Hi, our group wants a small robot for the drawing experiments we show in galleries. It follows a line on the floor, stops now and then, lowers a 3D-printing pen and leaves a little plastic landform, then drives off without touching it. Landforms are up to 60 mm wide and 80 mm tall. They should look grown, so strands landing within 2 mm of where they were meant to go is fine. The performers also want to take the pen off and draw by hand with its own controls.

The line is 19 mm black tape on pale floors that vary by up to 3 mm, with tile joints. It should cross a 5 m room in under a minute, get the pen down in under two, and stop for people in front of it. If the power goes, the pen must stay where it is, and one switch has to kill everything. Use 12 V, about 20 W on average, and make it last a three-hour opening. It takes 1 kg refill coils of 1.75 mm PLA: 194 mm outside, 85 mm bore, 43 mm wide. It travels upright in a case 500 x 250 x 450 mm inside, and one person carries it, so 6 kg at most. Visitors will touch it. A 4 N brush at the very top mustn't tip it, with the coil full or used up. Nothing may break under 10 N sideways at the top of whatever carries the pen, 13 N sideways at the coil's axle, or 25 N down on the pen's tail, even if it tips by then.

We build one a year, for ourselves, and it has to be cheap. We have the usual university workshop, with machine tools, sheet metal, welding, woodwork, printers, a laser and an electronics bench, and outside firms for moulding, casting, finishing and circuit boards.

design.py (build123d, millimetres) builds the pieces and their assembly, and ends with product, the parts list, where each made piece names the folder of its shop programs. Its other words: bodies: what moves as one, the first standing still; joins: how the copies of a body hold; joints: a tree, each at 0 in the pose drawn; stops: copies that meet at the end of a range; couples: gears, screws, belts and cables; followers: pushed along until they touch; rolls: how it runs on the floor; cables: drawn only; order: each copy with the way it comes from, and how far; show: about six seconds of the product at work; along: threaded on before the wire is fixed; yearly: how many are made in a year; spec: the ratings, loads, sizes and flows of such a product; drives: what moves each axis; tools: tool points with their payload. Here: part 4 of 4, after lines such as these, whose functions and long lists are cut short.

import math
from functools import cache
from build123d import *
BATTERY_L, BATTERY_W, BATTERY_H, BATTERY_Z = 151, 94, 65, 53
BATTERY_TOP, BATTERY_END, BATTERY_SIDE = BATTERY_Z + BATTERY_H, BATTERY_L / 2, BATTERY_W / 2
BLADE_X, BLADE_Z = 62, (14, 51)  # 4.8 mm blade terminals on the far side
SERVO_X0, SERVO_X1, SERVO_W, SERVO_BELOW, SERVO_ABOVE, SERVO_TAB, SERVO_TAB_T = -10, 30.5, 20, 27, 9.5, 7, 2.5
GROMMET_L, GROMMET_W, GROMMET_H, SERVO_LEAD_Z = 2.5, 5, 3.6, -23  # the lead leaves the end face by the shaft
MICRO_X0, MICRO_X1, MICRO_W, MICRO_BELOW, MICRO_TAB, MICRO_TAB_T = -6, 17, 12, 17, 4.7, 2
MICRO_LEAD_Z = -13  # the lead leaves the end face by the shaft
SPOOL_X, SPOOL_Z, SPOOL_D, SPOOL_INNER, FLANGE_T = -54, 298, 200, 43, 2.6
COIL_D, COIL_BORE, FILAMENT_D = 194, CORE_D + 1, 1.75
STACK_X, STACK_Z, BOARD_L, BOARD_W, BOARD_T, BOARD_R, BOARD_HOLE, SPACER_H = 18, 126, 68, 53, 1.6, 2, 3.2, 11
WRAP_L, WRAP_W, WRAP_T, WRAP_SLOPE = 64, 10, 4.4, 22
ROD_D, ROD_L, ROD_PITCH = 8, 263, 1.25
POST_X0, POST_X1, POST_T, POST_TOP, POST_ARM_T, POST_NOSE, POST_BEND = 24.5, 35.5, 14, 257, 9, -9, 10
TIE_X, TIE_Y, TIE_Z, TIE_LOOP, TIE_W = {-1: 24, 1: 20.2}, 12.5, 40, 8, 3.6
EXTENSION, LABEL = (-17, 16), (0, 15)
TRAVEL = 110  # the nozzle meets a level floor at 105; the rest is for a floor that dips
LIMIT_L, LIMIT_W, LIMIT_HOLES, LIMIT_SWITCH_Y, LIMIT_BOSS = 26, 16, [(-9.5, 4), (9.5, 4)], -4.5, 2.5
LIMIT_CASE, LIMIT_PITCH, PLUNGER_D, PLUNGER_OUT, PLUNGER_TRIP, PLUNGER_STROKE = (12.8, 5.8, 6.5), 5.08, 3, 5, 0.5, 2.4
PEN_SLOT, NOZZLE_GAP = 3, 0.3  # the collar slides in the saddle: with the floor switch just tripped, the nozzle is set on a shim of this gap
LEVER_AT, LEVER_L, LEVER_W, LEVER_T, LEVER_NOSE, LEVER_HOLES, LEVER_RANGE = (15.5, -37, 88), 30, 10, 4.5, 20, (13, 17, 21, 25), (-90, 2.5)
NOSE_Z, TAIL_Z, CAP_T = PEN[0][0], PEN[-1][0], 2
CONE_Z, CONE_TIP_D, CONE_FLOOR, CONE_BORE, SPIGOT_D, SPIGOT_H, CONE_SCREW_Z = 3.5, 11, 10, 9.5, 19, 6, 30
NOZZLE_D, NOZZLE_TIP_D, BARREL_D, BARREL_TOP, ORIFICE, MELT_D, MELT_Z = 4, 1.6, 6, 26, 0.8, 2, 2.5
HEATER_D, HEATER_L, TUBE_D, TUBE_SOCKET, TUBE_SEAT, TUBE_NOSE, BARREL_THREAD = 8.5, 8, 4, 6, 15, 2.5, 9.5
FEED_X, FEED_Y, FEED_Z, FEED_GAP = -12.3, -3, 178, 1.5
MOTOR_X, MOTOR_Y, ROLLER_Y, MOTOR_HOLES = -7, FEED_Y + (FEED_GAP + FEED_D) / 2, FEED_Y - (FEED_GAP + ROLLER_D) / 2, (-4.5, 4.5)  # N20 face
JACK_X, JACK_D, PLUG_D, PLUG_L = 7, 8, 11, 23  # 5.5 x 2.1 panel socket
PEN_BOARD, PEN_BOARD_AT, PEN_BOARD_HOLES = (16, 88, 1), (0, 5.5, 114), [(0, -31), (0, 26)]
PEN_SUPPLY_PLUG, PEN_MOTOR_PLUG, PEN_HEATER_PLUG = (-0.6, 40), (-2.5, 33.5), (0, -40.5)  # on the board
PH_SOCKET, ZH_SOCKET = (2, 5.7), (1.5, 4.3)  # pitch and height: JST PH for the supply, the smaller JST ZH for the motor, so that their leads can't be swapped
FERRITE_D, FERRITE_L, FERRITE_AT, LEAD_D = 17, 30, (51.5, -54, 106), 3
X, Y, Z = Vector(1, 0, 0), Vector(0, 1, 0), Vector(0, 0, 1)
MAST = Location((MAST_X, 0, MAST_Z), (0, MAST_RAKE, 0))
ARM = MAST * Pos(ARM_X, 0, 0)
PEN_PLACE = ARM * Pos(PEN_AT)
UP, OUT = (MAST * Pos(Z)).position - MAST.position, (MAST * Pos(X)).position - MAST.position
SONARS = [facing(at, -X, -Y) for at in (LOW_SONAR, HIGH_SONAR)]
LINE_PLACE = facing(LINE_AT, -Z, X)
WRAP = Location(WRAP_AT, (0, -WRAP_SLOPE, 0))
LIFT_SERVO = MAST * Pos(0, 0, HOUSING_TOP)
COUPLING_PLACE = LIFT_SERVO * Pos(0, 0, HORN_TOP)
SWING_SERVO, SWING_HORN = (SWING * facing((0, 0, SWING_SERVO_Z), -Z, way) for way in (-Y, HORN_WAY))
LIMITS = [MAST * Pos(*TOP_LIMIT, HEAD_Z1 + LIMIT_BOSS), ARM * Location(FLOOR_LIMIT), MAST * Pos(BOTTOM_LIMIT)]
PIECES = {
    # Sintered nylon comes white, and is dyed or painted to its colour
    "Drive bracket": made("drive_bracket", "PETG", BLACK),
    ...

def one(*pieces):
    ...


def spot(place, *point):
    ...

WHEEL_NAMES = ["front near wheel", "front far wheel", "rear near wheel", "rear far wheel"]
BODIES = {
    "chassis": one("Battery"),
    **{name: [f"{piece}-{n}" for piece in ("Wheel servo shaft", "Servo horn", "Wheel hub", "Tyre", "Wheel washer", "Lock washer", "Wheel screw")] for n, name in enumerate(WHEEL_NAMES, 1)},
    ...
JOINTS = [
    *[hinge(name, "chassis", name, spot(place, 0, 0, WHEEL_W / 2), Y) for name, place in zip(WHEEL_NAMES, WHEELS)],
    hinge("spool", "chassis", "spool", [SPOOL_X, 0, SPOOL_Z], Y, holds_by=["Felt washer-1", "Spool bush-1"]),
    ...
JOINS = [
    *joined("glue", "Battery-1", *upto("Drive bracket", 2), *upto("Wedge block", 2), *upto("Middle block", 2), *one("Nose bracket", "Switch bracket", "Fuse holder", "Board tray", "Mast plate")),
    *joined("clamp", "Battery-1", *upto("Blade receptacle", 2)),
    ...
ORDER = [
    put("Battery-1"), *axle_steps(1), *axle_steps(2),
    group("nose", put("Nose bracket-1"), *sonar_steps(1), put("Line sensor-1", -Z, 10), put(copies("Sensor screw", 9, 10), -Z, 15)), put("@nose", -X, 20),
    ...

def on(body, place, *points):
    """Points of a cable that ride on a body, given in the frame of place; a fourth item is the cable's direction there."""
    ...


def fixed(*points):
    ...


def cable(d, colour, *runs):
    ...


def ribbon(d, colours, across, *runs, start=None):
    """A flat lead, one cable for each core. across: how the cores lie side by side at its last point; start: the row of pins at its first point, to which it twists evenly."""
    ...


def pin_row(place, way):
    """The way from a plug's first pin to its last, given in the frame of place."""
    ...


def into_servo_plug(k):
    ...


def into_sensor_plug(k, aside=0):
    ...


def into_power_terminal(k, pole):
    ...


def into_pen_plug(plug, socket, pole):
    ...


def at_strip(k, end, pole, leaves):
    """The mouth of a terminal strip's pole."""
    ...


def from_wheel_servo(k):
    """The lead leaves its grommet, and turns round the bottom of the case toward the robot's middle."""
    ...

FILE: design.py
def from_limit(body, k, aside=0):
    """The plug of a switch board lies flat, and opens at the edge away from the switch; its pins count toward -x."""
    return on(body, LIMITS[k], (-aside, LIMIT_W / 2, BOARD_T + 2.5, Y))


def round_spool(y, *spots):
    """Points of the loose turn of filament, as (radius, angle)."""
    return fixed(*[(SPOOL_X + r * math.cos(math.radians(a)), y, SPOOL_Z + r * math.sin(math.radians(a)), (math.sin(math.radians(a)), 0, -math.cos(math.radians(a)))) for r, a in spots])


def through_tie(side, dy, dz):
    """The far leads come round the guide rod's lug first."""
    lead_in = [(TIE_X[1] + 5 + dz / 2, TIE_Y + 20 + dy, TIE_Z + 4 + 2 * dy), (TIE_X[1] + 6 + dz / 2, TIE_Y + 7 + dy, TIE_Z + dz + dy, -Y)] if side > 0 else []
    return on("chassis", MAST, *lead_in, (TIE_X[side], side * TIE_Y + dy, TIE_Z + dz, -X))


RED_WIRE, WHITE_WIRE, BLACK_WIRE, ORANGE_WIRE, BROWN_WIRE, YELLOW_WIRE = "#c4261c", "#e4ddd6", "#121212", "#d0451c", "#7a2c1a", "#9a8f4a"
CORE, SERVO_CORES, MICRO_CORES = 1.2, (BLACK_WIRE, RED_WIRE, WHITE_WIRE), (BROWN_WIRE, RED_WIRE, ORANGE_WIRE)
SWITCH_CORES, SONAR_CORES, LINE_CORES = (RED_WIRE, WHITE_WIRE, BLACK_WIRE), (RED_WIRE, WHITE_WIRE, YELLOW_WIRE, BLACK_WIRE), (RED_WIRE, WHITE_WIRE, YELLOW_WIRE, BROWN_WIRE, BLACK_WIRE)
# Rails:
#   12 V, 7.2 Ah battery -> 10 A fuse -> main switch (also the stop: it cuts every drive and the heater) -> three terminal strips -> power board J1; 6.5 A at most.
#   A series transistor blocks reversed leads; a divider lets the controller stop before the battery is drained.
#   6 V A, 5 A converter on the power board: both near wheel servos (1.5 A each at stall) and the lift servo (1.5 A), plugs J3, J4, J5.
#   6 V B, 5 A converter: both far wheel servos, the swing servo and the feed servo (0.7 A each), plugs J8, J9, J7, J6. Each servo has its driver inside.
#   12 V switched, 1.3 A, behind a 2 A resettable fuse: power board J2 -> black lead -> jack -> pen board J1 (JST PH, 2 A): heater 0.85 A by its transistor, feed motor 0.3 A by its bridge and J2 (JST ZH, 1 A), thermistor to an analogue input.
#   5 V, 0.15 A, regulator on the controller board -> sensor board: both sonars (J3, J5), line sensor (J4), floor switch (J6), top switch (J7) and bottom switch (J8).
#   All three switches open when they trip, so a broken lead reads as tripped. A gate on the sensor board cuts the lift servo's pulses while the top or bottom one is open, except to back off.
#   Every sensor and switch lead joins pin 1 to pin 1: red is 5 V on the first pin, black is ground on the last. At the extension plug, brown meets black and orange meets white.
CABLES = [
    # filament: a loose turn on the spool, behind the mast, into the pen and up to feed wheel and roller; its way on through the tube isn't drawn
    cable(FILAMENT_D, "#e8221a", round_spool(-17, (98, 300), (102, 255), (103, 210), (102, 165)), round_spool(-12, (101, 125)), fixed((-18, -2, 400), (51, 8, 389), (122, 14, 373), (165, 13, 360)),
          on("arm", PEN_PLACE, (FEED_X - 14, 8, TAIL_Z + 22), (FEED_X, FEED_Y, TAIL_Z + 1, -Z), (FEED_X, FEED_Y, FEED_Z + 4, -Z))),
    # supply: battery, fuse, switch, strips, power board
    cable(2, RED_WIRE, fixed((BLADE_X - 11, BATTERY_SIDE + 8.5, BATTERY_Z + BLADE_Z[1], -X), (40, 55, 112), (32, 48, 123), (16, 39, 122), (-14, 36, 121), (-24, 22, 123), (-33, 14, 123, -X))),
    cable(2, RED_WIRE, fixed((-63, 14, 123, -X), (-72, 4, 126), (-80, -6, 116), (-84, -2, 101), (-87, 12, 97), (-87, 20.5, 109, Z))),
    cable(2, RED_WIRE, fixed((-87, 27.5, 109, -Z), (-92, 20, 95), (-101, -2, 104), (-98, -22, 120), (-108, -45, 116), (-108, -56, 104)), at_strip(0, 1, 1, False)),
    cable(2, BLACK_WIRE, fixed((BLADE_X - 11, BATTERY_SIDE + 8.5, BATTERY_Z + BLADE_Z[0], -X), (20, 51, 78), (-66, 52, 80), (-78, 49, 81), (-81, 36, 83), (-80, 0, 88), (-83, -22, 108), (-96, -40, 111), (-103, -48, 102)), at_strip(0, 1, -1, False)),
    *[cable(2, colour, at_strip(0, -1, pole, True), on("chassis", WRAP, (2, 0, 2 * pole, X), (WRAP_L - 4, 0, 2 * pole, X)), at_strip(1, -1, pole, False)) for pole, colour in ((1, RED_WIRE), (-1, WHITE_WIRE))],
    cable(2, RED_WIRE, at_strip(1, 1, 1, True), fixed((4, -60, 146), (11, -46, 164), (18, -42, 170), (26, -48, 160)), at_strip(2, -1, 1, False)),
    cable(2, WHITE_WIRE, at_strip(1, 1, -1, True), fixed((13, -65, 129), (24, -61, 128), (36, -58, 138)), at_strip(2, -1, -1, False)),
    cable(2, RED_WIRE, at_strip(2, 1, 1, True), fixed((55, -24, 165), (64, -14, 175), (70, 2, 170), (64, 10, 159)), into_power_terminal(0, 1)),
    cable(2, WHITE_WIRE, at_strip(2, 1, -1, True), fixed((64, -28, 158), (74, -18, 166), (73, -2, 163), (62, 5, 157)), into_power_terminal(0, -1)),
    # pen supply, two cores in one sheath: plug, ferrite, a loop under the arm, power board; its split end isn't drawn
    cable(LEAD_D, BLACK_WIRE, on("arm", PEN_PLACE, (JACK_X, 0, TAIL_Z + 2 + PLUG_L, Z), (JACK_X, -10, TAIL_Z + 15 + PLUG_L, -Y), (JACK_X + 1, -20, TAIL_Z + 2 + PLUG_L, -Z)),
          on("arm", ARM, (52, -51, 176), (*FERRITE_AT[:2], FERRITE_AT[2] + FERRITE_L, -Z), (*FERRITE_AT, -Z), (46, -54, 70), (46, -56, 35), (34, -61, -2)),
          fixed((165, -68, 105), (131, -60, 98), (99, -54, 116), (76, -44, 129), (72, -24, 140), (64, -9, 155)), into_power_terminal(1, 0)),
    # wheel servos
    *ribbon(CORE, SERVO_CORES, X, from_wheel_servo(0), fixed((-8, -32, 40), (-6, -51, 52), (-8, -51, 80), (-22, -52, 108), (-24, -47, 124), (-23, -30, 160), (-16, -19, 178)), into_servo_plug(0)),
    *ribbon(CORE, SERVO_CORES, X, from_wheel_servo(2), fixed((10, -26, 38), (-2, -51, 50), (-6, -54, 80), (-23, -56, 108), (-26, -46, 126), (-26, -25, 162), (-17, -14, 180)), into_servo_plug(1)),
    *ribbon(CORE, SERVO_CORES, X, from_wheel_servo(1), fixed((-8, 32, 40), (-8, 54, 54), (-12, 55, 104), (-15, 42, 140), (-19, 28, 172), (-14, 19, 179)), into_servo_plug(6)),
    *ribbon(CORE, SERVO_CORES, X, from_wheel_servo(3), fixed((10, 26, 38), (0, 54, 52), (-6, 55, 104), (-20, 40, 140), (-22, 24, 172), (-15, 13, 180)), into_servo_plug(5)),
    # lift, feed and swing servos
    *ribbon(CORE, SERVO_CORES, X, on("chassis", LIFT_SERVO, (SERVO_X0 - GROMMET_L, 0, SERVO_LEAD_Z, -X), (-16.2, 0, -28, -Z), (-12, 4, -37), (-5, 20, -35), (-3, 24, -14), (-10, 22, 5)),
            fixed((80, 20, 138), (72, 12, 158), (54, 2, 174), (33, -2, 181), (14, -4, 181), (-2, -4.4, 179)), into_servo_plug(2)),
    *ribbon(CORE, MICRO_CORES, UP, on("arm", ARM, (LEVER_AT[0] + MICRO_W / 2, -51, LEVER_AT[2] - 6, X), (37, -61, 76), (26, -76, 56), (7, -82, 44), (-6, -79, 53)),
            on("chassis", MAST, (37, -70, 59), (34, -35, 49)), through_tie(-1, 0, 0), on("chassis", MAST, (sum(EXTENSION), -TIE_Y, TIE_Z, -X))),
    *ribbon(CORE, SERVO_CORES, X, on("chassis", MAST, (EXTENSION[0], -TIE_Y, TIE_Z, -X)), fixed((74, -9, 174), (47, -4, 176), (26, 0, 177), (8, 0, 180), (-4, 0, 180)), into_servo_plug(3), start=UP),
    *ribbon(CORE, SERVO_CORES, X, on("carriage", SWING_SERVO, (MICRO_X0, 0, MICRO_LEAD_Z, -X), (MICRO_X0 - 3.8, 0, MICRO_LEAD_Z - 5, -Z)), on("carriage", MAST, (53, 20, 101), (45, 29, 103), (44, 42, 90)),
            on("chassis", MAST, (38, 46, 62), (27, 42, 48)), through_tie(1, 1.4, 0),
            fixed((101, 12, 170), (78, 10, 169), (49, 8, 178), (20, 5, 192), (-2, 4.4, 192)), into_servo_plug(4)),
    # end switches: the top one's three wires hang in loops of their own
    *[cable(CORE, colour, from_limit("carriage", 0, 2 * pin), on("carriage", LIMITS[0], (-2 * pin, 26, 5), (-2 * pin - 4, 44, 1)), fixed(*loop), through_tie(1, -1.4, CORE * pin),
            fixed((116, 13, 175 + pin), (94, 10, 184 + pin), (73, 8, 180 + pin), (66, 2 * pin, 160), (62, 2 * pin, 144)), into_sensor_plug(4, 2 * pin))
      for pin, colour, loop in ((-1, RED_WIRE, ((144, 41, 279), (136, 40, 246), (146, 40, 219), (160, 42, 191), (144, 44, 172))),
                                (0, WHITE_WIRE, ((127, 39, 281), (115, 37, 245), (121, 37, 207), (140, 41, 186), (139, 42, 173))),
                                (1, BLACK_WIRE, ((159, 41, 273), (149, 41, 245), (157, 42, 215), (163, 44, 194), (147, 47, 175))))],
    *ribbon(1, SWITCH_CORES, Y, from_limit("carriage", 1), on("carriage", ARM, (1, -4, -6), (-1, 24, -10), (-3, 38, 2), (-5, 41, 40), (-8, 48, 74)), on("chassis", MAST, (34, 52, 66), (24, 46, 46)),
            through_tie(1, 0, 0), fixed((104, 13, 162), (86, 5, 151), (70, -9, 143)), into_sensor_plug(3), start=pin_row(LIMITS[1], -X)),
    *ribbon(1, SWITCH_CORES, Y, from_limit("chassis", 2), on("chassis", LIMITS[2], (-4, 18, 5), (-20, 17, 10)), fixed((96, 42, 114), (80, 30, 134), (66, 13, 142)), into_sensor_plug(5),
            start=pin_row(LIMITS[2], -X)),
    # a thin lashing wire from the ends of the lift's horn round the coupling
    cable(0.5, BLACK_WIRE, on("lift screw", COUPLING_PLACE, (-16.5, 0, 0, Z), (-12, -1, 5), (-6, -5, 9), (0, -7.3, 9), (6, -5, 9), (12, -1, 6), (16.5, 0, 0, -Z))),
    # sonars and line sensor; the keyed plugs at the ends of sensor and switch leads aren't drawn
    *ribbon(1, SONAR_CORES, -Y, on("chassis", SONARS[0], (0, -8.2, -1.5, -Y), (-10, -17, -3)), fixed((-89, -9, 42), (-89, -6, 54), (-89, -10, 76), (-85, -14, 106), (-78, -14, 126), (-50, -12.6, 142)), into_sensor_plug(0),
            start=pin_row(SONARS[0], X)),
    *ribbon(1, LINE_CORES, -Y, on("chassis", LINE_PLACE, (-5.5, 0, 0, -Z)), fixed((-93, 0, 26), (-90, 0, 50), (-86, -4, 80), (-86, -7, 110), (-76, -6, 130), (-50, 0, 143)), into_sensor_plug(1)),
    *ribbon(1, SONAR_CORES, -Y, on("chassis", SONARS[1], (0, -8.2, -1.5, -Y), (22, -21, -2), (33, -2, -8)), fixed((-84, -4, 138), (-62, 8, 144), (-40, 12.6, 143)), into_sensor_plug(2),
            start=pin_row(SONARS[1], X)),
    # inside the pen: jack, motor and hot end to the board
    *[cable(1, colour, on("arm", PEN_PLACE, (JACK_X + side, 0, TAIL_Z - 13, -Z), (JACK_X + side, -7, 185), (7 + side, -7.5, 170), (2 + side, -6, 159)), into_pen_plug(PEN_SUPPLY_PLUG, PH_SOCKET, side))
      for side, colour in ((-1, RED_WIRE), (1, BLACK_WIRE))],
    *[cable(1, colour, on("arm", PEN_PLACE, (MOTOR_X + 21, MOTOR_Y + side, FEED_Z - 6, -Z), (12, -3 + side, 163), (6, -7 + side, 154), (side - 0.5, -4.5, 148.5)), into_pen_plug(PEN_MOTOR_PLUG, ZH_SOCKET, side))
      for side, colour in ((1, RED_WIRE), (-1, BLACK_WIRE))],
    *[cable(0.8, colour, on("arm", PEN_PLACE, (side * 3.6, dy, CONE_FLOOR + HEATER_L, Z), (side * 3.7, dy, 33, Z), (side * 7, 2 + dy, 47, Z), (side * 4.5, 2.5 + dy, 62),
                            (side * (1 + dy), PEN_BOARD_AT[1] - 2.5, PEN_BOARD_AT[2] + PEN_HEATER_PLUG[1] - 2.5, Z)))
      for side, colour in ((1, WHITE_WIRE), (-1, RED_WIRE)) for dy in (-0.5, 0.5)],
]

FLOOR_LIFT = round((NOZZLE_GAP - PEN_PLACE.position.Z) / UP.Z, 2)  # where the probe trips on a level floor

product = {
    "name": "A line-following robot that draws with filament",
    "yearly": 1,
    "pieces": PIECES,
    "bodies": BODIES,
    "joins": JOINS,
    "joints": JOINTS,
    "stops": [{"joint": "lift", "at": 0, "between": one("Carriage head", "Stop block")}, {"joint": "lift", "at": -TRAVEL, "between": one("Carriage head", "Post")}],
    # The screw drives the lift; the couple is written from the lift, whose range it has
    "couples": [{"follows": "lift screw", "drive": "lift", "ratio": -360 / ROD_PITCH, "between": one("Lift rod", "Lift nut")}],
    "followers": [{"joint": "feed button", "between": one("Pen button", "Feed lever"), "toward": -1},
                  {"joint": "top plunger", "between": one("End switch plunger", "Stop block"), "toward": 1},
                  {"joint": "bottom plunger", "between": ["End switch plunger-3", "Servo seat-1"], "toward": 1}],
    "rolls": {"along": [1, 0, 0], "wheels": [[name, f"Tyre-{n}"] for n, name in enumerate(WHEEL_NAMES, 1)]},
    "drives": [
        *[{"joint": name, "by": [f"Wheel servo-{n}", f"Wheel servo shaft-{n}"], "rated": 0.35, "peak": 1.1, "speed": 330} for n, name in enumerate(WHEEL_NAMES, 1)],
        {"joint": "lift", "by": one("Lift servo", "Lift servo shaft"), "rated": 300, "peak": 900, "speed": 1.15},  # M8 thread, which locks itself; the top and bottom switches cut its pulses 0.9 short of the stops
        {"joint": "swing", "by": one("Swing servo", "Swing servo shaft"), "rated": 0.07, "peak": 0.22, "speed": 500},
        {"joint": "feed lever", "by": one("Feed servo", "Feed servo shaft"), "rated": 0.07, "peak": 0.22, "speed": 500},
        {"joint": "feed", "by": one("Feed motor", "Feed motor shaft"), "rated": 0.05, "peak": 0.15, "speed": 102},
    ],
    "tools": [{"on": "Nozzle-1", "at": spot(PEN_PLACE, 0, 0, 0), "payload_kg": 0.01}],  # the drag of a strand; pen and spool are drawn
    "cables": CABLES,
    "order": ORDER,
    "show": [
        {"move": {"roll": -120}, "seconds": 1.2},
        {"move": {"lift": FLOOR_LIFT + PLUNGER_TRIP}, "seconds": 1.2},
        {"move": {"lift": FLOOR_LIFT, "floor probe": PLUNGER_TRIP, "swing": -10, "feed lever": LEVER_RANGE[1]}, "seconds": 0.4},
        {"move": {"swing": 95, "feed": 140, "pinch roller": -140, "spool": 5}, "seconds": 0.9},
        {"move": {"swing": -5, "lift": FLOOR_LIFT + ORIFICE, "floor probe": 0, "feed": 280, "pinch roller": -280, "spool": 10}, "seconds": 0.9},
        {"move": {"swing": 45, "lift": -60, "feed": 400, "pinch roller": -400, "spool": 14}, "seconds": 0.7},
        {"move": {"feed lever": -45, "swing": 0, "lift": 0}, "seconds": 0.7},
        {"move": {"roll": -240}, "seconds": 1},
    ],
    "spec": {"grams": 4850,
             "volts": 12, "watts": 20, "hot": {"Heater-1": 210},
             "work": [{"drive": "lift screw", "by": "motor", "out": "lift", "travel": TRAVEL, "newtons": 5, "rated": 350}],
             # At about these forces the robot tips; it stands on a slope of 23 degrees.
             "loads": [{"on": "Pen cap-1", "newtons": 25, "way": [0, 0, -1]},
                       {"on": "Post-1", "newtons": 10, "way": [1, 0, 0], "at": spot(MAST, POST_X0, 0, POST_TOP)},
                       {"on": "Post-1", "newtons": 10, "way": [0, 1, 0], "at": spot(MAST, POST_X0, 0, POST_TOP)},
                       {"on": "Spool axle-1", "newtons": 13, "way": [0, 1, 0]}]},
}
